Subject: Fuse cutouts for our 12 kV pole transformers

Hello,

We run rural 12 kV overhead lines and need a drop-out fuse cutout, one per phase, ahead of each pole transformer. When a fuse blows, the crew must see from the road which one it was, and hang it back with a hook stick. We expect to take 20,000 a year and aim to pay about €60 each.

It carries 200 A continuously and must clear 8 kA, to IEC 60282-2. We ask for 75 kV impulse withstand to earth and 110 kV across the open gap. It stands in sun, rain and road dirt for years, so please give at least 250 mm of creepage from live metal to earth at either end.

Each unit sits on the level pad of our earthed cross-arm bracket, held by one M12 carriage bolt. Conductors are bare, 25 to 70 mm², or end in M8 lugs. Our fuse links are the button-head type K of 140 and 200 A to IEEE C37.42, with a 25.4 mm button; they need a bore of 17.5 mm or more. The hook sticks end in a 12 mm prong.

The crew shoves a cutout shut with up to 150 N, and should never need more than 150 N to open it, which they do off load. One person carries it up the pole, so it may not weigh more than 5 kg. Closed, it must fit in 500 mm from end to end, conductors aside.

The works that will build it makes pole-line hardware. Its presses take metal up to 6 mm thick, and final assembly is done by hand with ordinary spanners.

Regards,
Line maintenance purchasing

**Design reasoning**

The cutout has two lives. For years it is a 200 A conductor in the rain. Then it has to break up to 8 kA and fall open by itself. In between, a line worker shoves it about with a long stick.

**One insulator, earthed in the middle**

The bracket is earthed and both ends are live, so I hold one insulator by its waist and put a contact at each end. The fuse holder stands beside it. Porcelain is the obvious material, but it is brittle, and I would want a stem of about 60 mm to take the recoil. With its sheds that is over 2 kg. A 28 mm pultruded glass-epoxy rod under silicone rubber weighs about 0.9 kg. The whole unit comes to about 4.1 kg, and the porcelain would take it past 5 kg.

The insulator is 360 mm long, of which 274 mm is rubber. A smooth stem would give only about 123 mm of creepage on either side. Ten sheds, 88 and 78 mm across in turn, raise that to over 310 mm. The rubber is 5 mm thick over the rod.

At the waist an aluminium sleeve is crimped on the rod, and a steel band grips its bare metal. Two channels in the sleeve let the rubber run through, so one shot fills both halves. A 5 mm steel strap welded to the band goes to the bracket. Its 15° kink leans the top of the insulator outward, so the open holder falls away from the pole.

I size the strap for 200 N at the pull ring, a third more than asked. The lever to the M12 bolt is about 108 mm, which gives 21.5 Nm. Through the 14 mm hole the section modulus is 26 × 5² / 6 = 108 mm³, so the stress is 199 N/mm² against a yield of 235. But that shove is square to the tube, only 15° above level. From a stick held at 45° the lever is about 242 mm, and even 150 N gives 36 Nm and 335 N/mm². The strap must become wider and thicker.

**Letting the link hold the door**

A flag could show a blown fuse, but it would leave a burnt tube standing across 12 kV. I want the holder itself to drop. It hangs on a toggle, a short brass link with trunnions at one end and a pivot 54 mm away at the other. The pivot lies about 17 mm outside the line from trunnions to upper contact, so the contacts always try to fold the toggle. Only the fuse link prevents it.

The link's tail could be clamped straight to the toggle. Then only the folding toggle would pull the melted ends apart, and not far. So the tail first runs over a sprung stainless flipper, whose toes latch the toggle to the lower ferrule. When the element melts, the flipper draws the tail out by about 50 mm (an estimate, to be tested) and releases the toggle. The toggle folds 30°, the contact pins leave their detent and the holder swings down. Two rubber buffers meet it at 170°.

The tube is wound glass-epoxy, 30 mm outside, with a fibre liner that gives off quenching gas. The bore is 18 mm. Gas leaves at the open bottom, and a screwed cap without a vent closes the top.

**Contacts that must hold and let go**

A copper leaf could be its own spring. For 80 N on the pins at 60 mm from the edge of its clamp, a 36 × 1.5 mm strip would see 80 × 60 / 13.5 = 356 N/mm², and hard chromium copper yields at 400. That leaves little for wear or a hard shove. So the leaf only conducts and guides, and a stainless coil spring between leaf and hood gives the force. A steel stop under the leaf limits how far it follows the falling pins.

The leaf is forked, with a detent in each prong for the pins of the upper ferrule. A steel hood catches the cap from about 18 mm aside and centres it before the ferrule can touch a prong.

At the bottom, the trunnions slide down sloping horns into 12 mm hooks. As the holder is swung up, half discs on the toggle turn in behind keepers in the hinge, so recoil can't throw it out. The hinge sits on a 30 × 5 mm steel post. Its 8.5 mm bolt hole leaves 21.5 × 5² / 6 = 90 mm³, which yields at 90 × 235 = 21 Nm. I estimate the peak on the buffers at 12 to 21 Nm, still to be tested. That leaves no margin at the upper end, so the post needs 6 mm steel or more width before release.

**Copper only where current runs**

The price aim settles most materials. Steel carries load; copper and brass carry current. The lower ferrule is brass too, for its cast shape. The terminal bars are 36 × 2.5 mm copper, at 200 / 90 = 2.2 A/mm² over their full width. The leaf's two prongs together have 36 mm², so 5.6 A/mm², but only over a short length in open air.

At 20,000 a year, progressive dies pay for the saddles, straps, hood, guide, leaf and bars. The thickest flat is 5 mm, inside the press limit. Bend radii are at least one thickness, and two in the spring-hard copper. Hinge, toggle, ferrules and conductor clamps have shapes that no strip gives, and milling them from solid would waste brass. They are gravity die cast with 1.5° of draft, and machined only on fits, joint and contact faces, threads and holes. End caps are cold extruded from slugs, the rod and sleeve are sawn from stock, and the fuse cap is turned from bar. Mild steel parts are zinc coated, the welded ones after welding.

I buy the fasteners, buffers and spring pins. The fuse link is bought too. Its bare tail needs no lug: it takes three quarters of a turn under an M6 screw.

**Putting it together**

Sleeve and caps are crimped on the rod and the rubber is moulded round them. The welded posts and strap are then clamped on with M6 bolts. The hinge gets its riveted contact and buffers and goes on the lower post with one M8 bolt. Leaf, stop, bar and hood share another on the upper post, with the spring held between leaf and hood. The saddles slide on the caps, which sets the contact force. The holder is bonded and pinned, armed with its link on the bench, and hung in last. The strap is clamped pointing away from the tube and packed like that, which makes the unit 355 mm deep in its carton. Turned toward the tube it would take only 273 mm, but a crew that forgot to turn it back would lose the clearance to earth. For packing, a thin wire ties the toggle.

**Check against the brief**

- Mass, 5 kg: met, about 4.1 kg.
- Length, 500 mm: met, about 431 mm over the terminals.
- Creepage, 250 mm: met, over 310 mm on either side.
- Years of sun, rain and dirt: not shown. The zinc thickness has to be set for the site, the plated bolts probably changed to stainless steel, and the tube's paint tested for weathering.
- 75 kV to earth: to be tested, with little to spare. Band and cap are 123 mm apart both ways, where 120 mm of air is usual. A band only 6 mm off the middle would leave 117 mm on one side.
- 110 kV across the open gap: to be tested. There is 123 + 123 = 246 mm of air past the band.
- 200 A: to be tested, above all at the leaf's prongs and the link's 28 mm² tail.
- 8 kA and IEC 60282-2: to be tested.
- Links: met, with an 18 mm bore and a seat for the 25.4 mm button.
- Conductors: met. The clamp has two grooves for 25 to 70 mm², and its M8 bolt takes a lug. A single conductor needs an offcut in the second groove, to keep the clamp level.
- Bracket: met, with one 14 mm hole for the M12 bolt.
- Hook stick: met. The ring is 30.5 mm inside, and the lifting eye passes about 15 mm.
- Shove of 150 N: missed with the stick at 45°, where the strap yields until it is enlarged; its weld to the 2 mm band and the rest of the path are to be tested.
- Opening pull, 150 N: to be tested; I estimate 50 to 110 N.
- Visible drop: to be tested. The spent tail may brush the post bolt's head as the holder swings through.
- Press limit and ordinary spanners: met.
- €60: not costed. Steel for the structure, castings near to shape and common M6 and M8 bolts serve it.

One weak spot remains. The leaf stop takes part of the spring's force whenever the holder is open, so it needs a test for permanent set.

design.py (build123d, millimetres) builds the pieces and their assembly, and ends with product, the parts list, where each made piece names the folder of its shop programs. Its other words: bodies: what moves as one, the first standing still; joins: how the copies of a body hold; joints: a tree, each at 0 in the pose drawn; after: joints that move first; holds_by: the pair that keeps a setting, or hand, or load; stops: copies that meet at the end of a range; followers: pushed along until they touch; springs: their two ends; order: each copy with the way it comes from, and how far; show: about six seconds of the product at work; stands: false if it is held, hung or bolted down; mounted: what a wall, door or bench holds; comes_out: pulls right out; in_place: wound, tied or threaded where it sits; limbs: a latch, tab or flap that bends as part of its piece; yearly: how many are made in a year; spec: the ratings, loads, sizes and flows of such a product; turn: leaves its place by turning; tools: tool points with their payload; harnesses: wires and cables with their ends, holds and runs, cut to length. Part 1 of 2:

FILE: design.py
"""Outdoor drop-out fuse cutout, 12 kV 200 A."""
from math import cos, radians, sin, sqrt, tan

from build123d import *


DRAFT = 1.5
M6_HOLE, M8_HOLE, RIVET_HOLE = 6.6, 8.5, 3.1
HEXAGON = {6: (10, 4), 8: (13, 5.3)}  # across flats, head height
LOCK_WASHER = {6: (6.1, 11.8, 1.6), 8: (8.1, 14.8, 2)}  # bore, outside, thickness
WASHER_T = 1.6

# Insulator
AXIS_Z = 126.72  # the mounting strap's end is at 0
INSULATOR_L, HOUSING_L, TRUNK_D = 360, 274, 38
ROD_D, CRIMP = 28, 0.3  # the fittings slide on with this play and are crimped down
SLEEVE_L, CHANNEL_W, CHANNEL_H = 37, 8, 3  # the band grips bare metal; the rubber runs through two channels
SHED_DS, SHED_PITCH, SHED_STARTS = (88, 78, 88, 78, 88), 22, (-121, 29.5)
SHED_ROOT, SHED_RIM = {88: 9, 78: 7}, 3
END_FLOOR, END_R = 4, 3
SPIGOT_D, SPIGOT_L = 34, 4  # the rubber seals over the fittings' ends

# Saddles, band and mounting strap
LOWER_X, UPPER_X, BAND_X = -161.5, 154, 0  # the saddles slide on the caps to set the contact force
SADDLE_L, SADDLE_W, SADDLE_H, SADDLE_T, SADDLE_TOP, SADDLE_BOLTS = 88, 30, 18, 2.5, 28, 64
STRAP_L, STRAP_W, STRAP_T, STRAP_EAR = 86, 24, 2, 11
BAND_L, BAND_W, BAND_GAP, BAND_BOLTS = 78, 28, 3, 58
NECK_HOLE = 7.2  # for the square neck of a DIN 603 bolt
FLAT_T, POST_W, MOUNT_W = 5, 30, 40
MOUNT_KNEE, MOUNT_L, MOUNT_TILT = 43, 86, 15
MOUNT_HOLE, MOUNT_END = 14, 18  # for the M12 carriage bolt of the cross-arm bracket
POST_Z = AXIS_Z + SADDLE_TOP
LOWER_BOLT_Z, UPPER_BOLT_Z = AXIS_Z + 63.5, AXIS_Z + 74
FOOT = 12  # what stands beyond a post's bolt

# Hinge, about the trunnions
TRUNNION = Vector(-183, 0, AXIS_Z + 112)
TRUNNION_D, TRUNNION_L, HOOK_D = 11.3, 76, 12
HINGE_GAP, CHEEK_T, RIM_W, RIM_H = 62, 4.5, 3.6, 1
HINGE_FLOOR, HINGE_BASE = -25.5, -29.5
FLOOR_START, PASSAGE_W = 1.5, 24  # flipper and tail clamp pass between the buffers and the contact fingers
LOOP_W, LOOP_X = 18, 16.5  # notch in floor and contact for the shoe and the melted link's tail, as the holder drops
LIP_X, HORN_SLOPE, HORN_Z, HORN_FLARE = 3.2, 43, 11, 6
LUG_T, LUG_W, PAD_X, PAD_H = 7, 30, 3, 4
KEEPER_R, KEEPER_GAP = 14.5, 55  # they hold the toggle's half discs, unless the holder hangs
KEEPER_RAMP = [(9, -10.5), (18.5, -3)]  # leads a lifted trunnion home
SWING = 170  # the open holder passes plumb at 150 and then meets the buffers
BUFFER_D, BUFFER_H, BUFFER_STUD, BUFFER_PITCH = 15, 15, (4, 6), 39
BUFFER_ARM, BUFFER_DROP, BUFFER_LEAN = 15, 3.5, 33
GUIDE_W, GUIDE_L, GUIDE_T, GUIDE_LEAN, GUIDE_KNEE, WING_H = 76, 44, 1.5, 18, 10, 18
CONTACT_W, CONTACT_T, CONTACT_FOOT, CONTACT_BACK, CONTACT_AT = 53, 2, 9, 28.5, Vector(7, -9.5)
CONTACT_RIVET_D, CONTACT_RIVETS = 4, [(16.5, -20), (16.5, 20)]

# Toggle, along its own length
TOGGLE_L, TOGGLE_H, TOGGLE_W, TOGGLE_GAP, NOSE_W, TOGGLE_RISE = 54, 17, 30, 23, 32, 25
HUB_W, HUB_R, HUB_FRONT, CHEEK_START, DISC_R = 61, 7, 8.5, 17, 14
PIVOT_D, PIVOT_HOLE, FLIPPER_PIN_D, FLIPPER_PIN_L = 8, 8.3, 5, 60
BRIDGE_ANGLES, BRIDGE_RS, FOLD = (148, 172), (8.3, 16), 30  # stop between toggle and ferrule
PARTING_LAND, PARTING_LEAN = 1.5, 5  # the die shuts on a land and a slope at each side of anvil and bridge
FLIPPER_AT = Vector(15, 0, 3)
FLIPPER_L, FLIPPER_W, FLIPPER_T, FLIPPER_EAR, FLIPPER_RISE, FLIP = 23.5, 21.5, 1.5, 5.6, 38, 75
FLIPPER_BAR, SHOE_W, SHOE_R, SHOE_CURL = 8, 14, 8, 135  # the bar curls up into a shoe, which holds the tail off the tube's lip
ANVIL_X, ANVIL_R, ANVIL_NOSE = 14, 8, 1.5  # the flipper rests on its nose, and the tail runs round it into the clamp
TONGUE, TONGUE_D, TOE_SLOPE = Vector(34, -3.2), 4.5, 40  # the flipper's toes latch the ferrule's tongue
COIL_WIRE, COIL_R, COIL_PITCH, COIL_TURNS, COIL_LEGS, COIL_SPLAY = 1.6, 4.7, 1.7, 9, (7, 19), (6, -45.7)
TAIL_D, TAIL_W, TAIL_T = 7, 7.4, 5.5  # 28 mm2 of bare copper rope, round and as clamped
TAIL_L, TAIL_ROOM = 226, 9.5  # drawn taut from sheath to clamp; the thickest tail that its way passes
TAIL_SCREW_D, TAIL_TURN = 6, 270
TAIL_SEAT, TAIL_WASHER_D, TAIL_WASHER_T = Vector(-2, 0, -6), 22, 2  # parallel to the cams' faces, which are level when the holder is shut
TAIL_CUP_D, TAIL_CUP_RUN, TAIL_LIP = 22.5, 4, 3.5  # the cup opens toward the anvil
TIE_D, TIE_X, TIE_SLANT, TIE_END = 0.8, 15, 40, 36

# Fuse holder, from the tube's open end
TUBE_RISE = 2.3
TUBE_D, TUBE_END_D, TUBE_L, LEAD_IN = 30, 25, 293, 0.5
LINER_D, GLUE, LINER_GLUE = 21, 0.1, 0.3
BUTTON_D, BUTTON_T, BORE_D = 25.4, 2.5, 18  # type K links of 140 and 200 A (IEEE C37.42) ask a bore of 17.5
LINK_SHANK_D, LINK_SHANK_L, ELEMENT_D, ELEMENT_L = 10, 30, 4, 15
SHEATH_D, SHEATH_BORE, SHEATH_L, CRIMP_D, CRIMP_L = 15, 11, 120, 10.8, 25
FLIPPER_PULL, PULL_OUT = 50, 80  # the tail leaves the melted element: drawn by the flipper, and slack on the folded toggle
PIVOT = Vector(26, 0, -22)
LOWER_FERRULE, LOWER_FERRULE_D = (14, 37), 32
UPPER_FERRULE, UPPER_FERRULE_D = (266, 308), 32
TUBE_BODY = (LOWER_FERRULE[1], UPPER_FERRULE[0] - 0.5)
WEB_T, KNUCKLE_D, KNUCKLE_W = 15, 14, 22
LIFT_EYE_AT, LIFT_EYE, LIFT_EYE_T = (27, -35), (18.5, 13), 4.5
RING_AT, RING_D, RING_T = (252, 42), 36, 5.5
EYE_AT, EYE_D, EYE_T = (267, -23.8), 13, 4
KEY_XS, KEY_Z, KEY_D, KEY_BOSS_D, KEY_L = (24, 275.5, 288.5), 13, 3, 8, 26
NOTCH_D, NOTCH_DEPTH = 4, 1  # the ferrules' cross pins key into the tube here
PIN_AT, PIN_D, PIN_L, COLLAR_D, COLLAR_L = Vector(285, 0, -21), 11, 60, 15, 28
BUTTON_SEAT, THREAD_D, THREAD_PITCH, RELIEF, RELIEF_D = 296, 28, 1.5, 2.5, 28.4
CAP_D, CAP_L = 26, 26.5
CAP_THREAD, CAP_HOLLOW, CAP_AF, CAP_FLATS = 8, 21, 22, 10  # the cap is a hollow plug with spanner flats

# Upper contact, about the bolt on the leaf's inner face
LEAF_T, LEAF_R, LEAF_W, FORK_W, FORK_ROOT = 1.5, 3, 36, 62, 58
FORK_GAP, FORK_MOUTH = 38, 54  # the hood centres the cap before the ferrule can touch a prong
LEAF_X, LEAF_STEP, STEP_RISE = -20, 18, 11
FLANKS, FLANK_L, DETENT_R, RAMP_L, RAMP_LEAN = (25, 30), 4.5, 5, 26, 36
STOP_T, STOP_W, STOP_TOP, STOP_GAP, STOP_HOLE, TONGUE_W, TONGUE_END = 2.5, 20, 53, 1.8, 6, 5, 12
SPRING_Z, SPRING_D, SPRING_WIRE, BOSS_D, BOSS_H = 44, 18, 2.8, 7, 2.5
HOOD_T, HOOD_H, HOOD_WS, HOOD_SPAN, HOOD_HORN, HOOD_MOUTH = 2, 18, (42, 78), (-18.5, 102), 7, 40
OVERTRAVEL = 0.35  # degrees past the detent, until the hood stops the cap

# Terminals
BAR_W, BAR_T, BAR_END = 36, 2.5, 17
UPPER_BAR = (28, 60, -8)  # knee, arm, direction of the arm
LOWER_BAR = (-11.5, 60, 234)
CLAMP_H, CLAMP_BACK, CLAMP_JAW, TAB_W, TAB_T, TAB_H = 10, 14, 26, 12, 3, 8
CONDUCTOR_D, CONDUCTOR_PITCH, CONDUCTOR_SINK = 10.5, 19.5, 4.5

LOW = (Align.CENTER, Align.CENTER, Align.MIN)
HIGH = (Align.CENTER, Align.CENTER, Align.MAX)
HOOD_X = LEAF_T + BAR_T + FLAT_T
SPRING_X = LEAF_X + LEAF_T / 2
SPRING_L = HOOD_X - SPRING_X
LUG_X = LOWER_X - FLAT_T / 2 - TRUNNION.X
CONTACT_HOLE = CONTACT_RIVET_D + 0.1
CONTACT_GRIP = CONTACT_T + HINGE_FLOOR - HINGE_BASE
ANVIL_Z = FLIPPER_AT.Z - FLIPPER_EAR - ANVIL_NOSE
TAIL_Y = (TAIL_SCREW_D + TAIL_W) / 2 + 0.1
SHEATH_TOP = BUTTON_SEAT - LINK_SHANK_L
SHEATH_MOUTH, TAIL_ROOT = SHEATH_TOP - SHEATH_L, SHEATH_TOP - ELEMENT_L - CRIMP_L
COIL_ANGLE = 360 * COIL_TURNS + 90 - FLIPPER_RISE - sum(COIL_SPLAY)
COIL_L = COIL_PITCH * COIL_ANGLE / 360

AT_AXIS = Pos(0, 0, AXIS_Z)
AT_BAND = AT_AXIS * Pos(BAND_X, 0, 0)
AT_HINGE = Pos(TRUNNION)
AT_BUFFER = Rot(0, -BUFFER_LEAN, 0) * Pos(-BUFFER_ARM, 0, -BUFFER_DROP - BUFFER_H)  # in the hinge, between the two seats
AT_TOGGLE = AT_HINGE * Rot(0, -TOGGLE_RISE, 0)
AT_FLIPPER = AT_TOGGLE * Pos(FLIPPER_AT) * Rot(0, -FLIPPER_RISE, 0)
AT_SEAT = Rot(0, TOGGLE_RISE, 0) * Pos(TAIL_SEAT)  # in the toggle, on the tail's seat
AT_TAIL = AT_TOGGLE * AT_SEAT
AT_TUBE = AT_TOGGLE * Pos(TOGGLE_L, 0, 0) * Rot(0, TOGGLE_RISE - TUBE_RISE, 0) * Pos(-PIVOT)
BUFFERS = [AT_BUFFER * Pos(0, side * BUFFER_PITCH / 2, 0) for side in (-1, 1)]
AT_UPPER = Pos(UPPER_X + FLAT_T / 2 - HOOD_X, 0, UPPER_BOLT_Z)
AT_LOWER = Pos(LOWER_X + FLAT_T / 2, 0, LOWER_BOLT_Z)
AT_UPPER_BAR = AT_UPPER * Pos(LEAF_T + BAR_T / 2, 0, 0)
AT_LOWER_BAR = AT_LOWER * Pos(-FLAT_T - LUG_T - BAR_T / 2, 0, 0)
RIGHT, LEFT, FRONT, DOWN = Rot(0, 90, 0), Rot(0, -90, 0), Rot(90, 0, 0), Rot(180, 0, 0)


def polar(length, angle):
    return Vector(length * cos(radians(angle)), length * sin(radians(angle)))


def spot(place, *point):
    return (place * Pos(*point)).position


def bent(path, t, *radii):
    """Section of a strip along its middle line, with one inside radius or one for each bend."""
    middle = [r + t / 2 for r in radii]
    with BuildSketch() as section:
        with BuildLine():
            FilletPolyline(path, radius=middle if len(middle) > 1 else middle[0])
        trace(line_width=t)
    return section.sketch


def rounded(*corners):
    """Polygon through corners (x, y, radius)."""
    with BuildSketch() as outline:
        Polygon([c[:2] for c in corners])
        for x, y, radius in corners:
            if radius:
                fillet(outline.vertices().sort_by_distance((x, y, 0))[0], radius)
    return outline.sketch


def mirrored(*corners):
    """The same from its right half."""
    return rounded(*corners, *[(-x, y, radius) for x, y, radius in reversed(corners)])


def sleeve(outside, bore, length):
    with BuildPart() as part:
        Cylinder(outside / 2, length, align=LOW)
        Hole(bore / 2)
    return part.part


# ---- Insulator and mounting

def make_core_rod():
    with BuildPart() as rod:
        Cylinder(ROD_D / 2, INSULATOR_L - 2 * END_FLOOR, rotation=(0, 90, 0))
    return rod.part


def uncrimped(d, play):
    """What a fitting's diameter is while its bore has this play on the rod."""
    return round(sqrt(d ** 2 + (ROD_D + play) ** 2 - ROD_D ** 2), 2)


def make_end_cap(play=0):
    length = (INSULATOR_L - HOUSING_L) / 2
    with BuildPart() as cap:
        Cylinder(uncrimped(TRUNK_D, play) / 2, length, align=LOW)
        Cylinder(uncrimped(SPIGOT_D, play) / 2, length + SPIGOT_L, align=LOW)
        fillet(cap.edges().sort_by(Axis.Z)[0], END_R)
        with Locations((0, 0, END_FLOOR)):
            Cylinder((ROD_D + play) / 2, length + SPIGOT_L, align=LOW, mode=Mode.SUBTRACT)
    return cap.part


def sleeve_section(play=0):
    with BuildSketch() as section:
        Circle(uncrimped(TRUNK_D, play) / 2)
        Circle((ROD_D + play) / 2, mode=Mode.SUBTRACT)
        with GridLocations(0, uncrimped(TRUNK_D, play), 1, 2):
            RectangleRounded(CHANNEL_W, 2 * CHANNEL_H, 0.5, mode=Mode.SUBTRACT)
    return section.sketch


def make_centre_sleeve(play=0):
    with BuildPart() as centre:
        extrude(sleeve_section(play), amount=SLEEVE_L)
        with Locations((0, 0, 0), (0, 0, SLEEVE_L - SPIGOT_L)):
            add(sleeve(2 * TRUNK_D, uncrimped(SPIGOT_D, play), SPIGOT_L), mode=Mode.SUBTRACT)
    return centre.part


AT_SLEEVE = Pos(BAND_X - SLEEVE_L / 2, 0, 0) * RIGHT
END_CAPS = [Pos(-INSULATOR_L / 2, 0, 0) * RIGHT, Pos(INSULATOR_L / 2, 0, 0) * LEFT]


def make_housing():
    trunk = TRUNK_D / 2
    with BuildPart() as housing:
        with BuildSketch() as profile:
            Rectangle(HOUSING_L, trunk, align=(Align.CENTER, Align.MIN))
            for start in SHED_STARTS:
                for k, d in enumerate(SHED_DS):
                    with Locations((start + k * SHED_PITCH, 0)):
                        add(rounded((0, trunk, 0), (SHED_ROOT[d], trunk, 0), (SHED_RIM, d / 2, 1.4), (0, d / 2, 1.4)))
            fillet([v for v in profile.vertices() if abs(v.Y - trunk) < 0.01 and abs(v.X) < HOUSING_L / 2], 2.5)
            with Locations((BAND_X, trunk)), GridLocations(BAND_W + 3, 0, 2, 1):  # beads beside the band
                Circle(0.8)
            Rectangle(HOUSING_L, ROD_D, mode=Mode.SUBTRACT)
            with GridLocations(HOUSING_L, 0, 2, 1):
                Rectangle(2 * SPIGOT_L, SPIGOT_D, mode=Mode.SUBTRACT)
        revolve(axis=Axis.X)
        add(AT_SLEEVE * make_centre_sleeve(), mode=Mode.SUBTRACT)
    return housing.part


def make_saddle():
    side, top, edge = (SADDLE_W - SADDLE_T) / 2, SADDLE_TOP - SADDLE_T / 2, SADDLE_TOP - SADDLE_H
    with BuildPart() as saddle:
        with BuildSketch(Plane.XZ):
            add(bent([(-side, edge), (-side, top), (side, top), (side, edge)], SADDLE_T, SADDLE_T))
        extrude(amount=SADDLE_L / 2, both=True)
        fillet(saddle.edges().filter_by(Axis.X).group_by(Axis.Z)[0], 3)
        Cylinder(TRUNK_D / 2, SADDLE_W, rotation=(0, 90, 0), mode=Mode.SUBTRACT)
        with GridLocations(0, SADDLE_BOLTS, 1, 2):
            Hole(M6_HOLE / 2)
    return saddle.part


def eared_strap(length, width, ear_z, lean):
    """A strip that passes under the trunk, leans outward and ends in two flat ears."""
    middle = (TRUNK_D + STRAP_T) / 2
    knee = middle / cos(radians(lean)) + ear_z * tan(radians(lean))
    path = [(-length / 2, ear_z), (-knee, ear_z), (0, -middle / sin(radians(lean))), (knee, ear_z), (length / 2, ear_z)]
    with BuildPart() as strap:
        with BuildSketch(Plane.YZ):
            add(bent(path, STRAP_T, STRAP_T, TRUNK_D / 2, STRAP_T))
        extrude(amount=width / 2, both=True)
        ends = strap.edges().filter_by(Axis.Z).group_by(Axis.Y)
        fillet(ends[0] + ends[-1], 3)
    return strap.part


def make_cap_strap():
    with BuildPart() as strap:
        add(eared_strap(STRAP_L, STRAP_W, STRAP_EAR, 2))
        with BuildSketch(), GridLocations(0, SADDLE_BOLTS, 1, 2):
            RectangleRounded(NECK_HOLE, NECK_HOLE, STRAP_T / 2)
        extrude(amount=SADDLE_TOP, mode=Mode.SUBTRACT)
    return strap.part


def make_band_half():
    with BuildPart() as band:
        add(eared_strap(BAND_L, BAND_W, -(BAND_GAP + STRAP_T) / 2, 20))
        with GridLocations(0, BAND_BOLTS, 1, 2):
            Hole(M6_HOLE / 2)
    return band.part


AT_MOUNT_HOLE = Pos(0, 0, MOUNT_KNEE) * Rot(0, -MOUNT_TILT, 0) * Pos(0, 0, MOUNT_L - MOUNT_END) * RIGHT


def make_mounting_strap():
    """It points away from the tube, in the carton and on the bracket."""
    knee = Vector(0, MOUNT_KNEE)
    with BuildPart() as strap:
        with BuildSketch(Plane.XZ):
            add(bent([(0, 15), knee, knee + polar(MOUNT_L, 90 + MOUNT_TILT)], FLAT_T, 2 * FLAT_T))
        extrude(amount=MOUNT_W / 2, both=True)
        fillet(strap.faces().sort_by(Axis.Z)[-1].edges().sort_by(SortBy.LENGTH)[:2], 8)
        Cylinder(TRUNK_D / 2 + STRAP_T, BAND_W, rotation=(0, 90, 0), mode=Mode.SUBTRACT)
        with Locations(AT_MOUNT_HOLE):
            Hole(MOUNT_HOLE / 2, FLAT_T)
    return strap.part


def post(height, bolt_z):
    with BuildPart() as flat:
        with BuildSketch(Plane.YZ):
            RectangleRounded(POST_W, height, FLAT_T / 2, align=(Align.CENTER, Align.MIN))
            with Locations((0, bolt_z)):
                Circle(M8_HOLE / 2, mode=Mode.SUBTRACT)
        extrude(amount=FLAT_T / 2, both=True)
    return flat.part


def make_lower_post():
    return post(TRUNNION.Z + HINGE_BASE - 0.5 - POST_Z, LOWER_BOLT_Z - POST_Z)  # its top keeps the hinge square


def make_upper_post():
    return post(UPPER_BOLT_Z + FOOT - POST_Z, UPPER_BOLT_Z - POST_Z)


# ---- Hinge

def between_cheeks(half):
    """The room inside a pair of faces that flare out at the horns, seen along x."""
    slope, top = tan(radians(DRAFT)), 60
    side = [(half + HINGE_BASE * slope, HINGE_BASE), (half + HORN_Z * slope, HORN_Z),
            (half + (top - HORN_Z) * tan(radians(HORN_FLARE)), top)]
    with BuildPart() as room:
        with BuildSketch(Plane.YZ):
            Polygon(side + [(-y, z) for y, z in reversed(side)])
        extrude(amount=top, both=True)
    return room.part


def buffer_seats():
    """Section of the wedges that the buffers stand on"""
    rear, front = (spot(AT_BUFFER, x, 0, 0) for x in (-5.5, BUFFER_D / 2))
    return rounded((rear.X, rear.Z, 0), (rear.X + 2, HINGE_BASE + 1, 0), (front.X + 5, HINGE_BASE + 1, 0), (front.X, front.Z, 0))


def hinge_room():
    """What lies between the hinge's cheeks, above its floor, keepers and buffer seats."""
    passage = between_cheeks(PASSAGE_W / 2 + 1)
    with BuildPart() as room:
        add(between_cheeks(HINGE_GAP / 2))
        split(bisect_by=Plane.XY.offset(HINGE_FLOOR))
        with BuildPart(mode=Mode.SUBTRACT):
            with BuildSketch(Plane.XZ):
                rear, front = KEEPER_RAMP
                add(rounded((rear[0] - 0.5, HINGE_BASE, 0), (front[0] + 1, HINGE_BASE, 0), (*front, 1), (*rear, 0)))
                Circle(KEEPER_R, mode=Mode.SUBTRACT)
            extrude(amount=HINGE_GAP, both=True)
            add(between_cheeks(KEEPER_GAP / 2), mode=Mode.SUBTRACT)
        with BuildPart(mode=Mode.SUBTRACT):
            extrude(Plane.XZ * buffer_seats(), amount=HINGE_GAP, both=True)
            add(passage, mode=Mode.SUBTRACT)
        with BuildPart():
            add(passage)
            split(bisect_by=Plane.YZ.offset(FLOOR_START), keep=Keep.BOTTOM)
    return room.part


def hinge_cheeks():
    outer, hook = HINGE_GAP / 2 + CHEEK_T, HOOK_D / 2 - HINGE_GAP / 2 * tan(radians(DRAFT))
    horn = Vector(LIP_X, hook) + polar(24, HORN_SLOPE)
    with BuildSketch() as cheek:
        add(rounded((-3.5, HINGE_BASE, 3), (25, HINGE_BASE, 2), (31, 8, 2), (24, 4, 0), (12, -hook, 18), (0, -hook, 0), (0, hook, 0),
                    (LIP_X, hook, 2.5), (horn.X, horn.Y, 3), (19, 33, 3), (-15, 16.5, 22), (-21, -2, 14)))
        Circle(hook, mode=Mode.SUBTRACT)
    with BuildPart() as cheeks:
        with BuildSketch(Plane.XZ):
            add(cheek.sketch)
        extrude(amount=outer + 5, both=True, taper=DRAFT)
        add(between_cheeks(outer), mode=Mode.INTERSECT)
        extrude(Plane.XZ * buffer_seats(), amount=KEEPER_GAP / 2, both=True, taper=DRAFT)
        add(hinge_room(), mode=Mode.SUBTRACT)
        with BuildPart(mode=Mode.SUBTRACT):  # panels sunk inside a raised rim
            with BuildSketch(Plane.XZ):
                add(cheek.sketch)
                offset(amount=-RIM_W)
            extrude(amount=outer + 5, both=True)
            add(between_cheeks(outer - RIM_H), mode=Mode.SUBTRACT)
    return cheeks.part


LUG_HOLE_Z = LOWER_BOLT_Z - TRUNNION.Z
PAD_Z, LUG_END = HINGE_BASE - PAD_H, LUG_HOLE_Z - 9
LUG = [(PAD_X, HINGE_BASE + 1), (PAD_X, PAD_Z), (LUG_X - LUG_T, PAD_Z), (LUG_X - LUG_T, LUG_END), (LUG_X, LUG_END), (LUG_X, HINGE_BASE + 1)]


def loop_notch():
    """Through floor and pad; its end slopes back to spare the lug"""
    with BuildPart() as notch:
        for z, end, width in ((HINGE_FLOOR, LOOP_X, LOOP_W), (HINGE_BASE, LOOP_X - 0.5, LOOP_W - 0.5), (PAD_Z - 2, LUG_X - LUG_T - 1.5, LOOP_W - 1)):
            with BuildSketch(Plane.XY.offset(z)):
                RectangleRounded(2 * end, width, 4)
        loft(ruled=True)
    return notch.part


def make_hinge():
    with BuildPart() as hinge:
        add(hinge_cheeks())
        with BuildSketch(Plane.XZ):
            Polygon(LUG)
            with Locations(((PAD_X + LUG_X) / 2, HINGE_BASE + 0.5)):  # milled land round the lug
                Rectangle(LUG_X - PAD_X + 2.4, 1)
        extrude(amount=LUG_W / 2, both=True)
        add(loop_notch(), mode=Mode.SUBTRACT)
        with Locations(Pos(LUG_X, 0, LUG_HOLE_Z) * RIGHT):
            Hole(M8_HOLE / 2)
        with Locations(CONTACT_RIVETS):
            Hole(CONTACT_HOLE / 2)
        with Locations(BUFFERS):
            Hole(BUFFER_STUD[0] / 2, 2 * BUFFER_STUD[1])
    return hinge.part


def make_lower_contact():
    """Two sprung fingers that the toggle's cams press in the last ten degrees of closing"""
    foot, knee = HINGE_FLOOR + CONTACT_T / 2, CONTACT_AT - (1, CONTACT_T / 2 - 0.08)
    with BuildPart() as contact:
        with BuildSketch(Plane.XZ):
            add(bent([(CONTACT_FOOT, foot), (CONTACT_BACK, foot), (CONTACT_BACK, knee.Y - 1.5), knee, knee + polar(5, 205)], CONTACT_T, 2 * CONTACT_T))
        extrude(amount=CONTACT_W / 2, both=True)
        with BuildSketch(Plane.YZ):
            RectangleRounded(PASSAGE_W, -2 * (foot + 3 * CONTACT_T), 2)
        extrude(amount=2 * CONTACT_BACK, mode=Mode.SUBTRACT)
        with BuildSketch(Plane.XY.offset(foot)):
            RectangleRounded(2 * (LOOP_X + 1), LOOP_W + 2, 5)  # its cut edge stands back from the hinge's notch
            with Locations(CONTACT_RIVETS):
                Circle(CONTACT_HOLE / 2)
        extrude(amount=CONTACT_T, both=True, mode=Mode.SUBTRACT)
    return contact.part


def make_guide():
    knee, side, skirt = Vector(GUIDE_T / 2, GUIDE_KNEE), (GUIDE_W - GUIDE_T) / 2, 7
    web = Plane(Pos(knee.X, 0, knee.Y) * Rot(0, GUIDE_LEAN, 0))  # z runs up the web
    with BuildPart() as channel:
        with BuildSketch(Plane.XY.offset(-skirt)):
            add(bent([(-WING_H, -side), (0, -side), (0, side), (-WING_H, side)], GUIDE_T, GUIDE_T))
        extrude(amount=GUIDE_L + skirt)
        with BuildSketch(Plane.XZ):
            add(rounded((1, -skirt, 0), (1, GUIDE_L, 0), (-3, GUIDE_L, 0), (-WING_H, GUIDE_L - 7, 13), (3 - WING_H, 1, 5), (-5, -skirt, 3)))
        extrude(amount=GUIDE_W, both=True, mode=Mode.INTERSECT)
        with BuildSketch(Plane.YZ):
            with Locations((0, -skirt)):  # relief beside the foot
                RectangleRounded(POST_W + 4, 2 * (skirt + 3), 1)
            with Locations((0, GUIDE_L)):  # the lifting eye passes here
                RectangleRounded(14, 32, 5)
        extrude(amount=GUIDE_T, both=True, mode=Mode.SUBTRACT)
    with BuildPart() as guide:
        with BuildSketch(Plane.XZ):
            add(bent([(knee.X, -GUIDE_KNEE), knee, knee + polar(skirt, 90 - GUIDE_LEAN)], GUIDE_T, GUIDE_T))
        extrude(amount=POST_W / 2, both=True)
        fillet(guide.edges().filter_by(Axis.X).group_by(Axis.Z)[0], 4)
        with Locations(RIGHT):
            Hole(M8_HOLE / 2)
        add(web * channel.part)
    return guide.part


# ---- Terminals

def clamp_place(knee, arm, angle):
    """On the middle of a bar at its clamp bolt, z toward the bolt's head."""
    return Pos(0, 0, knee) * Rot(0, -angle, 0) * Pos(arm - BAR_END, 0, 0)


AT_CLAMPS = [AT_UPPER_BAR * clamp_place(*UPPER_BAR), AT_LOWER_BAR * clamp_place(*LOWER_BAR)]


def terminal_bar(start, knee, arm, angle):
    seat = Plane(clamp_place(knee, arm, angle))
    with BuildPart() as bar:
        with BuildSketch(Plane.XZ):
            add(bent([(0, start), (0, knee), Vector(0, knee) + polar(arm, angle)], BAR_T, BAR_T))
        extrude(amount=BAR_W / 2, both=True)
        ends = [f for f in bar.faces() if abs(f.area - BAR_W * BAR_T) < 0.01]
        fillet([e for f in ends for e in f.edges().sort_by(SortBy.LENGTH)[:2]], 3)
        with BuildSketch(seat):
            Circle(M8_HOLE / 2)  # for the clamp's M8 bolt, which also takes a cable lug
            with GridLocations(0, BAR_W, 1, 2):  # notches guide the clamp's tabs
                RectangleRounded(TAB_W + 1, 2 * TAB_T + 1, 1.2)
        extrude(amount=BAR_T, both=True, mode=Mode.SUBTRACT)
        with Locations(RIGHT):
            Hole(M8_HOLE / 2, BAR_T)
    return bar.part


def make_upper_bar():
    return terminal_bar(-FOOT, *UPPER_BAR)


def make_lower_bar():
    return terminal_bar(FOOT - 1, *LOWER_BAR)


def conductor_grooves():
    """A bare conductor of 25 to 70 mm2 lies straight in one, and a tap or an offcut of it in the other"""
    with BuildPart() as grooves:
        with BuildSketch(Plane.YZ), Locations((0, CONDUCTOR_D / 2 - CONDUCTOR_SINK)), GridLocations(CONDUCTOR_PITCH, 0, 2, 1):
            Circle(CONDUCTOR_D / 2)
        extrude(amount=CLAMP_JAW, both=True)
    return grooves.part


def clamp_casting():
    with BuildPart() as clamp:
        with BuildSketch():
            Rectangle(CLAMP_JAW, BAR_W)
        with BuildSketch(Plane.XY.offset(-CLAMP_H)):
            Rectangle(CLAMP_BACK, BAR_W - 2 * CLAMP_H * tan(radians(DRAFT)))
        loft(ruled=True)
        with BuildSketch(), GridLocations(0, BAR_W - TAB_T, 1, 2):
            Rectangle(TAB_W, TAB_T)
        extrude(amount=TAB_H, taper=DRAFT)
        add(conductor_grooves(), mode=Mode.SUBTRACT)
    return clamp.part


def make_conductor_clamp():
    with BuildPart() as clamp:
        add(clamp_casting())
        Hole(M8_HOLE / 2)
    return clamp.part


# ---- Upper contact

def spring_boss(t):
    """Outside and inside of an emboss on a sheet whose top is z = 0"""
    with BuildPart() as cone:
        Cone(BOSS_D / 2 + BOSS_H, BOSS_D / 2, BOSS_H, align=LOW)
    return cone.part, Pos(0, 0, -t) * cone.part


def step_z(x):
    return LEAF_STEP - x * tan(radians(STEP_RISE))


def make_contact_leaf():
    pin = spot(AT_TUBE, PIN_AT) - AT_UPPER.position
    pin, reach, (low, high) = Vector(pin.X, pin.Z), (PIN_D + LEAF_T) / 2, FLANKS
    seat = pin + polar(reach, -low)
    root = Vector(LEAF_X, seat.Y - (seat.X - LEAF_X) / tan(radians(low)))
    apex = pin + polar(reach / cos(radians(low + high) / 2), (high - low) / 2)
    knee = pin + polar(reach, high) + polar(FLANK_L, high + 90)
    tip = knee + polar(RAMP_L, 90 - RAMP_LEAN)
    path = [(LEAF_T / 2, -FOOT), (LEAF_T / 2, step_z(LEAF_T / 2)), (LEAF_X, step_z(LEAF_X)), root, apex, knee, tip]
    edge = [(LEAF_W / 2, -FOOT, 3), (LEAF_W / 2, FORK_ROOT - 24, 5), (FORK_W / 2, FORK_ROOT - 6, 5), (FORK_W / 2, tip.Y + 1, 0),
            (FORK_GAP / 2, tip.Y + 1, 0), (FORK_GAP / 2, FORK_ROOT, 3)]
    with BuildPart() as leaf:
        with BuildSketch(Plane.XZ):
            add(bent(path, LEAF_T, LEAF_R, LEAF_R, LEAF_R, DETENT_R, LEAF_R))
        extrude(amount=FORK_W, both=True)
        with BuildSketch(Plane.YZ):
            add(mirrored(*edge))
        extrude(amount=FORK_W, both=True, mode=Mode.INTERSECT)
        with BuildSketch(Plane(Pos(tip.X, 0, tip.Y) * Rot(0, RAMP_LEAN, 0) * Plane.YZ.location)):  # the prongs open toward their tips
            Polygon((FORK_MOUTH / 2, 0), (-FORK_MOUTH / 2, 0), (-FORK_GAP / 2, 6 - RAMP_L), (FORK_GAP / 2, 6 - RAMP_L))
        extrude(amount=LEAF_T, both=True, mode=Mode.SUBTRACT)
        boss, dent = spring_boss(LEAF_T)
        with Locations(Pos(SPRING_X, 0, SPRING_Z) * RIGHT):
            add(boss)
            add(dent, mode=Mode.SUBTRACT)
        with Locations(RIGHT):
            Hole(M8_HOLE / 2)
    return leaf.part


def make_leaf_stop():
    foot, upright, drop = -STOP_T / 2, LEAF_X - (LEAF_T + STOP_T) / 2 - STOP_GAP, 2.5
    with BuildPart() as stop:
        with BuildSketch(Plane.XZ):
            add(bent([(foot, -FOOT), (foot, step_z(foot) - drop), (upright, step_z(upright) - drop), (upright, SPRING_Z - STOP_HOLE)], STOP_T, STOP_T))
        extrude(amount=STOP_W / 2, both=True)
        fillet(stop.edges().filter_by(Axis.X).group_by(Axis.Z)[0], 4)
        root, outer, inner = step_z(upright) + STOP_T, LEAF_W / 2, LEAF_W / 2 - TONGUE_W
        with BuildSketch(Plane.YZ.offset(upright)):  # the plate under the leaf, with a tongue on each side of the step
            add(mirrored((inner, root, 1.3), (inner, TONGUE_END, 1.5), (outer, TONGUE_END, 1.5), (outer, STOP_TOP, 4)))
            with Locations((0, SPRING_Z)):
                Circle(STOP_HOLE / 2, mode=Mode.SUBTRACT)
        extrude(amount=STOP_T / 2, both=True)
        with Locations(RIGHT):
            Hole(M8_HOLE / 2)
    return stop.part


def make_hood():
    (rear, front), top = HOOD_SPAN, HOOD_X + HOOD_T
    splay = (HOOD_WS[1] - HOOD_WS[0]) / 2 / (front - rear)
    inward = Vector(-1, splay) * 3 * HOOD_T  # the flanges end square
    with BuildPart() as hood:
        for inset, mode in ((0, Mode.ADD), (HOOD_T, Mode.SUBTRACT)):
            narrow, wide = (Vector(HOOD_WS[0] / 2 - inset + (z - rear) * splay, z) for z in (rear - inset, front - inward.Y + inset))
            with BuildPart(mode=mode) as block:
                with BuildSketch(Plane.YZ.offset(top - HOOD_H)):
                    add(mirrored(*map(tuple, (narrow + inward, narrow, wide, wide + inward))))
                extrude(amount=HOOD_H - inset)
                fillet(block.edges().group_by(Axis.X)[-1].sort_by(SortBy.LENGTH)[-2:], 2 * HOOD_T - inset)
        for end, radius in ((0, HOOD_T), (-1, 10)):
            fillet(hood.edges().group_by(Axis.X)[0].group_by(Axis.Z)[end], radius)
        horn, mouth, gap = HOOD_WS[1] / 2 - 3 * HOOD_T, HOOD_MOUTH / 2, CAP_D / 2 + 1
        with BuildSketch(Plane.YZ.offset(HOOD_X)):
            add(rounded((mouth, front, 0), (horn, front, 0), (horn, front + HOOD_HORN, 3), (mouth + HOOD_HORN, front + HOOD_HORN, 3)))
            mirror(about=Plane.YZ)
        extrude(amount=HOOD_T)
        with BuildSketch(Plane.YZ):
            Circle(M8_HOLE / 2)
            under = spot(AT_HINGE * Rot(0, OVERTRAVEL, 0) * AT_HINGE.inverse() * AT_TUBE, 0, 0, -CAP_D / 2) - AT_UPPER.position
            root = under.Z + (HOOD_X - under.X) * tan(radians(TUBE_RISE - OVERTRAVEL))
            edge = [(gap, root, 10), (gap, front + gap - mouth, 5), (mouth, front, 0)]  # the throat guides and stops the cap
            add(mirrored(*edge))
            with Locations((0, UPPER_BAR[0] - 1)):  # the terminal bar comes out here
                RectangleRounded(BAR_W + 1.5, BAR_T + 2, 1)
        extrude(amount=top, mode=Mode.SUBTRACT)
        boss, dent = spring_boss(HOOD_T)
        with Locations(Pos(HOOD_X, 0, SPRING_Z) * LEFT):
            add(boss)
            add(dent, mode=Mode.SUBTRACT)
    return hood.part


def make_contact_spring():
    return sleeve(SPRING_D, SPRING_D - 2 * SPRING_WIRE, SPRING_L)


# ---- Fuse holder

def barrel(d, start, end, rounding=0):
    with BuildPart() as part:
        with BuildSketch(Plane.YZ.offset(start)):
            Circle(d / 2)
        extrude(amount=end - start)
        if rounding:
            fillet(part.edges().filter_by(GeomType.CIRCLE), rounding)
    return part.part


def cross_boss(x, z, d, length):
    with BuildPart() as part:
        with BuildSketch(Plane.XZ), Locations((x, z)):
            Circle(d / 2)
        extrude(amount=length / 2, both=True, taper=DRAFT)
    return part.part


def make_fuse_tube():
    with BuildPart() as tube:
        add(barrel(TUBE_END_D - GLUE, 0, TUBE_L))
        chamfer(tube.edges().filter_by(GeomType.CIRCLE), LEAD_IN)
        add(barrel(TUBE_D, *TUBE_BODY))
        with Locations([Pos(x, 0, (TUBE_END_D - GLUE + NOTCH_D) / 2 - NOTCH_DEPTH) * FRONT for x in KEY_XS]):
            Hole(NOTCH_D / 2)
        add(barrel(LINER_D, 0, TUBE_L), mode=Mode.SUBTRACT)
    return tube.part


def make_liner():
    """Fibre that gives off the quenching gas"""
    return sleeve(LINER_D - LINER_GLUE, BORE_D, TUBE_L)


def lower_ferrule_casting():
    (start, end), pivot = LOWER_FERRULE, Vector(PIVOT.X, PIVOT.Z)
    straight, folded = (a + TOGGLE_RISE - TUBE_RISE for a in (BRIDGE_ANGLES[0], BRIDGE_ANGLES[1] + FOLD))
    heel, spoke = pivot + polar(12, straight), pivot + polar(BRIDGE_RS[1] + 2, folded)
    tongue = pivot + (TONGUE - (TOGGLE_L, 0)).rotate(Axis.Z, TOGGLE_RISE - TUBE_RISE)
    with BuildPart() as ferrule:
        with BuildLine(Plane.XZ) as eye:
            EllipticalCenterArc(LIFT_EYE_AT, *LIFT_EYE, start_angle=188, arc_size=242)
        with BuildSketch(Plane(eye.line @ 0, z_dir=eye.line % 0)):
            Circle(LIFT_EYE_T / 2)
        sweep()
        with BuildSketch(Plane.XZ):  # heel and spoke meet the toggle's bridge
            Polygon(Vector(heel.X, -13), heel, pivot, spoke, tongue + Vector(0, 2), tongue - Vector(1, 1.5), spoke + polar(5, folded + 80),
                    pivot + polar(6.5, folded + 90), Vector(end, pivot.Y - 3), Vector(end, -13))
        extrude(amount=WEB_T / 2, both=True, taper=DRAFT)
        add(barrel(LOWER_FERRULE_D, start, end, 1))
        add(cross_boss(PIVOT.X, PIVOT.Z, KNUCKLE_D, KNUCKLE_W))
        add(cross_boss(tongue.X, tongue.Y, TONGUE_D, KNUCKLE_W))
        add(cross_boss(KEY_XS[0], KEY_Z, KEY_BOSS_D, KEY_L))
    return ferrule.part


def make_lower_ferrule():
    with BuildPart() as ferrule:
        add(lower_ferrule_casting())
        add(barrel(TUBE_END_D, *LOWER_FERRULE), mode=Mode.SUBTRACT)
        with Locations(Pos(PIVOT) * FRONT):
            Hole(PIVOT_HOLE / 2)
        with Locations(Pos(KEY_XS[0], 0, KEY_Z) * FRONT):
            Hole(RIVET_HOLE / 2)
    return ferrule.part


def upper_ferrule_casting():
    ring = Vector(RING_AT)
    with BuildPart() as ferrule:
        add(barrel(UPPER_FERRULE_D, *UPPER_FERRULE))
        add(barrel(UPPER_FERRULE_D + 1, UPPER_FERRULE[0], UPPER_FERRULE[0] + 3.5, 0.4))  # bead at the mouth
        for (x, z), d, t in ((RING_AT, RING_D, RING_T), (EYE_AT, EYE_D, EYE_T)):
            with Locations(Pos(x, 0, z) * FRONT):
                Torus(d / 2, t / 2)
        with BuildSketch(Plane.XZ):
            Polygon(ring + polar(RING_D / 2, -68), (267, 15), (267, 13), (286, 13), ring + polar(RING_D / 2, -34))
            Polygon((267, -13), (267, -17), (272, -19), (273.5, -24), (280, -22), (280, -13))
        extrude(amount=EYE_T / 2 + 0.2, both=True, taper=DRAFT)
        add(cross_boss(PIN_AT.X, PIN_AT.Z, COLLAR_D, COLLAR_L))
        for x in KEY_XS[1:]:
            add(cross_boss(x, KEY_Z, KEY_BOSS_D, KEY_L))
    return ferrule.part


def make_upper_ferrule():
    start, end = UPPER_FERRULE
    with BuildPart() as ferrule:
        add(upper_ferrule_casting())
        with Locations(Pos(PIN_AT) * FRONT):
            Cylinder(PIN_D / 2, PIN_L)
        for bore in ((TUBE_END_D, start, TUBE_L), (BORE_D, start, end), (THREAD_D, BUTTON_SEAT, end), (RELIEF_D, BUTTON_SEAT, BUTTON_SEAT + RELIEF)):
            add(barrel(*bore), mode=Mode.SUBTRACT)
        for x, d in zip(KEY_XS[1:], (RIVET_HOLE, KEY_D)):
            with Locations(Pos(x, 0, KEY_Z) * FRONT):
                Hole(d / 2)
    return ferrule.part


def hexagon(across, height):
    with BuildPart() as part:
        Cylinder(across * 0.58, height, align=LOW)
        chamfer(part.edges().filter_by(GeomType.CIRCLE), across * 0.075)
        with BuildSketch():
            RegularPolygon(across / 2, 6, major_radius=False)
        extrude(amount=height, mode=Mode.INTERSECT)
    return part.part


def make_fuse_cap():
    bore, thread, head = BORE_D / 2, THREAD_D / 2, CAP_D / 2
    with BuildPart() as cap:
        with BuildSketch(Plane.XZ):
            Polygon((0, CAP_HOLLOW), (bore, CAP_HOLLOW), (bore, 0), (thread - 1, 0), (thread, 1), (thread, CAP_THREAD), (head, CAP_THREAD + RELIEF),
                    (head, CAP_L - 0.5), (head - 0.5, CAP_L), (0, CAP_L))
        revolve()
        with Locations((0, 0, CAP_L)), GridLocations(0, CAP_AF + CAP_D, 1, 2):
            Box(CAP_D, CAP_D, CAP_FLATS, align=HIGH, mode=Mode.SUBTRACT)
    return cap.part


BRIDGE = [Vector(TOGGLE_L, 0) + polar(BRIDGE_RS[r], BRIDGE_ANGLES[a]) for r, a in ((0, 0), (1, 0), (1, 1), (0, 1))]
BRIDGE.insert(2, Vector(TOGGLE_L - BRIDGE_RS[1], BRIDGE[0].Y))  # widest at its parting
CROSS_BARS = [(ANVIL_X, ANVIL_Z, 2 * ANVIL_R), ((BRIDGE[0].X + BRIDGE[2].X) / 2, BRIDGE[0].Y, BRIDGE[0].X - BRIDGE[2].X)]


def side_bar(profile, length, gap=0):
    """A bar of this profile along y, less a gap in its middle, with draft from the parting on all its ends."""
    with BuildPart() as part:
        with BuildSketch():
            Rectangle(3 * TOGGLE_L, length)
            if gap:
                Rectangle(3 * TOGGLE_L, gap, mode=Mode.SUBTRACT)
        extrude(amount=TOGGLE_H, both=True, taper=DRAFT)
        extrude(Plane.XZ * profile, amount=length, both=True, mode=Mode.INTERSECT)
    return part.part


def parting_step(x, z, width):
    """The step from cheek to cheek that takes the toggle's parting to a cross bar"""
    crest = width / 2 + PARTING_LAND
    with BuildPart() as step:
        with BuildSketch(Plane.XZ), Locations((x, 0)):
            add(mirrored((crest + abs(z) * tan(radians(PARTING_LEAN)), 0, 0), (crest, z, 0)))
        extrude(amount=TOGGLE_GAP / 2 + 1, both=True)
    return step.part


def toggle_shoulder(stock):
    """Above, the face that meets a buffer; below, the cam that presses a contact finger"""
    root, tip = (Vector(arm, BUFFER_DROP).rotate(Axis.Z, 180 + BUFFER_LEAN - SWING - TOGGLE_RISE) for arm in (0, BUFFER_ARM + BUFFER_D / 2))
    heel, toe = ((CONTACT_AT + (x, -stock)).rotate(Axis.Z, -TOGGLE_RISE) for x in (2 * stock - 2.5, 2.5 - stock / 2))
    with BuildSketch() as shoulder:
        Circle(HUB_R)
        Polygon(root, polar(HUB_R - 0.5, 225), heel, toe, (tip.X, -2.5), (tip.X + 0.5, 0), tip)
    return shoulder.sketch


def toggle_casting(stock=0):
    top, crest = TOGGLE_H / 2, TOGGLE_H / 2 * tan(radians(DRAFT))
    with BuildSketch() as trunnion:
        Circle(TRUNNION_D / 2)
    with BuildSketch() as nose, Locations((TOGGLE_L, 0)):
        Circle((TOGGLE_H - 1) / 2)
    with BuildSketch() as half_disc:  # runs inside the hinge's keeper
        Circle(DISC_R)
        split(bisect_by=Plane.XZ.offset(-0.5))
        fillet(half_disc.vertices().group_by(Axis.Y)[-1], 0.5)
    with BuildSketch() as cheek:
        Polygon((TOGGLE_L, -top), (TOGGLE_L, top), (CHEEK_START, top), (CHEEK_START - crest, 0), (CHEEK_START, -top))
        with Locations((TOGGLE_L, 0)):
            Circle(top)
    with BuildSketch() as anvil:
        Circle(ANVIL_R)
        split(bisect_by=Plane.XZ)
        with Locations((ANVIL_R - ANVIL_NOSE, 0)):
            Circle(ANVIL_NOSE)
        foot = polar(ANVIL_R, -90 - TOGGLE_RISE)
        Polygon((0, 0), (-ANVIL_X, 0), foot - polar(ANVIL_R, -TOGGLE_RISE), foot)
    with BuildSketch() as hub:
        Circle(top)
        Polygon((0, -top), (HUB_FRONT + 2 * crest, -top), (HUB_FRONT, top), (0, top))
        with Locations(Pos(FLIPPER_AT.X, FLIPPER_AT.Z) * Rot(0, 0, FLIPPER_RISE + FLIP)):  # the freed flipper strikes this face
            Rectangle(2 * FLIPPER_L, 2 * FLIPPER_EAR, mode=Mode.SUBTRACT)
        with Locations((ANVIL_X, ANVIL_Z)):
            add(anvil.sketch)
    with BuildPart() as toggle:
        add(side_bar(hub.sketch, TOGGLE_GAP + 2))
        add(side_bar(toggle_shoulder(stock), HUB_W, TOGGLE_GAP))
        add(side_bar(cheek.sketch, TOGGLE_W, TOGGLE_GAP))
        add(side_bar(half_disc.sketch, HUB_W, KEEPER_GAP))
        add(side_bar(trunnion.sketch, TRUNNION_L))
        add(side_bar(nose.sketch, NOSE_W, TOGGLE_W - 2))
        with BuildSketch(Plane.XZ):
            Polygon(BRIDGE)
        extrude(amount=TOGGLE_GAP / 2 + 1, both=True)
        for x, z, width in CROSS_BARS:  # the cheeks' inner draft runs on to the stepped parting
            with BuildPart():
                add(parting_step(x, z, width))
                with BuildSketch(Plane.YZ):
                    add(mirrored((TOGGLE_GAP / 2, 0, 0), (TOGGLE_GAP / 2 - abs(z) * tan(radians(DRAFT)), z, 0)))
                extrude(amount=TOGGLE_L, both=True, mode=Mode.SUBTRACT)
        for x, half in ((41, 6.5), (25, 2.5)):  # rib and stud on each cheek
            with BuildSketch(), Locations((x, 0)), GridLocations(0, TOGGLE_W - 1, 1, 2):
                RectangleRounded(5, 3.6, 1)
            extrude(amount=half, both=True, taper=DRAFT)
        with BuildPart():  # seat of the link's tail, with a lip behind it that keeps the strands under the washer
            with BuildSketch(), Locations((AT_SEAT.position.X + 1, 0)):
                Circle(TAIL_WASHER_D / 2)
            with BuildSketch(), Locations((AT_SEAT.position.X, 0)):
                RectangleRounded(TAIL_CUP_D / 2 + 1, 2 * TAIL_D, 2, align=(Align.MAX, Align.CENTER))
            extrude(amount=TOGGLE_H, both=True, taper=DRAFT)
            split(bisect_by=Plane.XY.offset(top / 2), keep=Keep.BOTTOM)
            split(bisect_by=Plane(AT_SEAT).offset(-TAIL_LIP))
    return toggle.part

def make_toggle():
    with BuildPart() as toggle:
        add(toggle_casting())
        for at, d in (((TOGGLE_L, 0, 0), PIVOT_D), (FLIPPER_AT, FLIPPER_PIN_D)):
            with Locations(Pos(at) * FRONT):
                Hole(d / 2)
        with BuildSketch(Plane(AT_SEAT)), Locations((TAIL_CUP_RUN / 2, 0)):
            SlotCenterToCenter(TAIL_CUP_RUN, TAIL_CUP_D)
        extrude(amount=-TOGGLE_H, mode=Mode.SUBTRACT)
        with Locations(AT_SEAT):
            Hole(TAIL_SCREW_D / 2)
    return toggle.part


def make_flipper():
    side, bar, ear = (FLIPPER_W - FLIPPER_T) / 2, FLIPPER_L - SHOE_R + FLIPPER_T / 2, FLIPPER_EAR
    root, slope = bar - 2 * FLIPPER_T, TOE_SLOPE - FLIPPER_RISE
    tongue = (TONGUE - (FLIPPER_AT.X, FLIPPER_AT.Z)).rotate(Axis.Z, -FLIPPER_RISE)
    touch = tongue + polar(TONGUE_D / 2 - 0.22, slope + 90)
    sole, toe, heel = touch - polar(1.5, slope), touch + polar(3.8, slope), polar(ear, -90 - FLIPPER_RISE)
    with BuildPart() as flipper:
        with BuildSketch():
            add(bent([(-FLIPPER_L, -side), (bar, -side), (bar, side), (-FLIPPER_L, side)], FLIPPER_T, FLIPPER_T))
        extrude(amount=FLIPPER_L, both=True)
        with BuildSketch(Plane.XZ):
            add(rounded((0, ear, 0), (heel.X, heel.Y, 0), (sole.X, sole.Y, 1), (toe.X, toe.Y, 1.5), (root - 2, -FLIPPER_BAR, 0.8),
                        (FLIPPER_L, -FLIPPER_BAR, 0), (FLIPPER_L, 0, 0), (root - 1, 0, 0.8), (root - 3, ear, 3)))
            Circle(ear)
        extrude(amount=FLIPPER_W, both=True, mode=Mode.INTERSECT)
        with BuildSketch(), Locations((bar, 0)):
            Rectangle(FLIPPER_T, SHOE_W)
        revolve(axis=Axis((FLIPPER_L, 0, 0), (0, 1, 0)), revolution_arc=SHOE_CURL)
        with Locations(FRONT):
            Hole((FLIPPER_PIN_D + 0.3) / 2)
    return flipper.part


def make_flipper_spring():
    """Wound left-handed, so that its long leg lies on the side away from the tail."""
    with BuildPart() as spring:
        Cylinder(COIL_R + COIL_WIRE / 2 + 0.01, COIL_L + COIL_WIRE + 0.02)
        Hole(COIL_R - COIL_WIRE / 2 - 0.01)
        for angle, way, leg in zip((0, COIL_ANGLE), (-1, 1), COIL_LEGS):
            with BuildSketch(Plane(polar(COIL_R, angle) + (0, 0, -way * COIL_L / 2), z_dir=polar(way, angle + 90))):
                Circle(COIL_WIRE / 2)
            extrude(amount=leg)
    return spring.part


AT_COIL = AT_TOGGLE * Pos(FLIPPER_AT) * Rot(-90, 0, 180 + COIL_SPLAY[0])
COIL_TIPS = [Vector(COIL_R, -COIL_LEGS[0], COIL_L / 2), polar(COIL_R, COIL_ANGLE) + polar(COIL_LEGS[1], COIL_ANGLE + 90) - (0, 0, COIL_L / 2)]


# ---- Bought parts

def make_fuse_link():
    """Button, shank, element and sheath: what stays in the tube when the link melts"""
    with BuildPart() as link:
        add(barrel(SHEATH_D, SHEATH_MOUTH, SHEATH_TOP + LINK_SHANK_L / 2))
        add(barrel(SHEATH_BORE, 0, SHEATH_TOP), mode=Mode.SUBTRACT)
        add(barrel(ELEMENT_D, SHEATH_TOP - ELEMENT_L, SHEATH_TOP))
        add(barrel(LINK_SHANK_D, SHEATH_TOP, BUTTON_SEAT))
        add(barrel(BUTTON_D, BUTTON_SEAT, BUTTON_SEAT + BUTTON_T))
    return link.part


def make_link_crimp():
    """The sleeve on the element, and the tail from there to the sheath's mouth: they leave when the link melts"""
    with BuildPart() as crimp:
        add(barrel(CRIMP_D, TAIL_ROOT, TAIL_ROOT + CRIMP_L))
        add(barrel(TAIL_D, SHEATH_MOUTH, TAIL_ROOT))
    return crimp.part


def make_link_tail_end():
    """The tail's last turn, clockwise under the screw's head, so that tightening draws it taut"""
    with BuildPart() as turn:
        with BuildSketch(Plane.YZ) as strands, Locations((TAIL_Y, -TAIL_T / 2)):
            RectangleRounded(TAIL_W, TAIL_T, 2)
        revolve(revolution_arc=TAIL_TURN)
        extrude(strands.sketch, amount=TAIL_WASHER_D / 2)
    return turn.part


def make_buffer():
    with BuildPart() as buffer:
        Cylinder(BUFFER_D / 2, BUFFER_H, align=LOW)
        Cylinder(BUFFER_STUD[0] / 2, BUFFER_STUD[1], align=HIGH)
    return buffer.part


def make_bolt(d, length):
    with BuildPart() as bolt:
        Cylinder(d / 2, length, align=HIGH)
        chamfer(bolt.edges().sort_by(Axis.Z)[0], 0.6)
        add(hexagon(*HEXAGON[d]))
    return bolt.part


def make_nut(d, height):
    with BuildPart() as nut:
        add(hexagon(HEXAGON[d][0], height))
        Hole(d / 2)
    return nut.part


def make_carriage_bolt():
    with BuildPart() as bolt:
        with Locations((0, 0, -7.4)):
            Sphere(10.9)
        split(bisect_by=Plane.XY)
        Box(6, 6, 4, align=HIGH)
        Cylinder(3, 30, align=HIGH)
        chamfer(bolt.edges().sort_by(Axis.Z)[0], 0.6)
    return bolt.part


def make_lock_washer(d):
    bore, outside, t = LOCK_WASHER[d]
    with BuildPart() as washer:
        add(sleeve(outside, bore, t))
        with Locations(Location((outside / 2, 0, t / 2), (30, 0, 0))):
            Box(outside - 2, 0.4, 4 * t, mode=Mode.SUBTRACT)
    return washer.part


def make_spring_pin(d, length):
    with BuildPart() as pin:
        Cylinder(d / 2, length)
        chamfer(pin.edges().filter_by(GeomType.CIRCLE), d / 12)
        Hole(0.3 * d)
        with Locations((0, -d / 2, 0)):
            Box(0.12 * d, d, length, mode=Mode.SUBTRACT)
    return pin.part


def make_rivet(d, grip):
    with BuildPart() as rivet:
        with BuildSketch(Plane.XZ):
            with BuildLine():
                Polyline((0, 0.6 * d), (0, -grip / 2), (d / 2, -grip / 2), (d / 2, 0), (0.875 * d, 0))
                TangentArc((0, 0.6 * d), (0.875 * d, 0), tangent=(1, 0))
            make_face()
        revolve()
        mirror(about=Plane.XY.offset(-grip / 2))
    return rivet.part


def make_tie_wire():
    wide, slope = (LOWER_FERRULE_D + TIE_D) / 2 + 0.1, sin(radians(TIE_SLANT))
    with BuildPart() as wire:
        with BuildLine() as loop:
            EllipticalCenterArc((0, 0), wide / slope, wide, start_angle=-90, arc_size=180)
            EllipticalCenterArc((0, 0), (TUBE_END_D + TIE_D) / 2 / slope, wide, start_angle=90, arc_size=180)
        with BuildSketch(Plane(loop.wire() @ 0, z_dir=loop.wire() % 0)):
            Circle(TIE_D / 2)
        sweep(path=loop.wire())
        with GridLocations(0, 2 * wide + TIE_D / 2, 1, 2), Locations(Rot(0, -100, 0) * Pos(0, 0, -1)):
            Cylinder(TIE_D / 2, TIE_END, align=LOW)
    return wire.part


if __name__ == "__main__":
    end_cap, saddle, cap_strap, band_half, clamp = make_end_cap(), make_saddle(), make_cap_strap(), make_band_half(), make_conductor_clamp()
    carriage_bolt, bolt_6, post_bolt, clamp_bolt = make_carriage_bolt(), make_bolt(6, 20), make_bolt(8, 25), make_bolt(8, 30)
    washer, lock_6, lock_8, nut_6, nut_8 = sleeve(18, 6.4, WASHER_T), make_lock_washer(6), make_lock_washer(8), make_nut(6, 5.2), make_nut(8, 6.8)
    contact_rivet, ferrule_rivet, buffer = make_rivet(CONTACT_RIVET_D, CONTACT_GRIP), make_rivet(KEY_D, KEY_L), make_buffer()
    lock_6_t, lock_8_t = LOCK_WASHER[6][2], LOCK_WASHER[8][2]
    saddles = [AT_AXIS * Pos(x, 0, 0) for x in (LOWER_X, UPPER_X)]
    saddle_bolts = [at * Pos(0, side * SADDLE_BOLTS / 2, 0) for at in saddles for side in (-1, 1)]
    band_bolts = [AT_BAND * Pos(0, side * BAND_BOLTS / 2, 0) for side in (-1, 1)]
    upper_head = AT_UPPER * Pos(HOOD_X + HOOD_T, 0, 0) * RIGHT
    lower_nut = AT_LOWER * Pos(GUIDE_T, 0, 0) * RIGHT
    tail_seat = AT_TAIL * DOWN
    assembly = Compound(children=[
        AT_AXIS * make_core_rod(),  # Core rod-1
        *[AT_AXIS * at * end_cap for at in END_CAPS],  # End cap
        AT_AXIS * AT_SLEEVE * make_centre_sleeve(),  # Centre sleeve-1
        AT_AXIS * make_housing(),  # Housing-1
        *[at * saddle for at in saddles],  # Saddle
        *[at * cap_strap for at in saddles],  # Cap strap
        *[at * Pos(0, 0, STRAP_EAR - STRAP_T / 2) * DOWN * carriage_bolt for at in saddle_bolts],  # Carriage bolt
        *[at * Pos(0, 0, SADDLE_TOP) * washer for at in saddle_bolts],  # Washer M6
        *[at * Pos(0, 0, SADDLE_TOP + WASHER_T) * lock_6 for at in saddle_bolts],  # Spring washer M6
        *[at * Pos(0, 0, SADDLE_TOP + WASHER_T + lock_6_t) * nut_6 for at in saddle_bolts],  # Nut M6
        AT_BAND * band_half,  # Band half-1
        AT_BAND * DOWN * band_half,  # Band half-2
        AT_BAND * DOWN * make_mounting_strap(),  # Mounting strap-1
        *[at * Pos(0, 0, -BAND_GAP / 2 - STRAP_T) * DOWN * bolt_6 for at in band_bolts],  # Band bolt
        *[at * Pos(0, 0, BAND_GAP / 2 + STRAP_T) * nut_6 for at in band_bolts],  # Nut M6
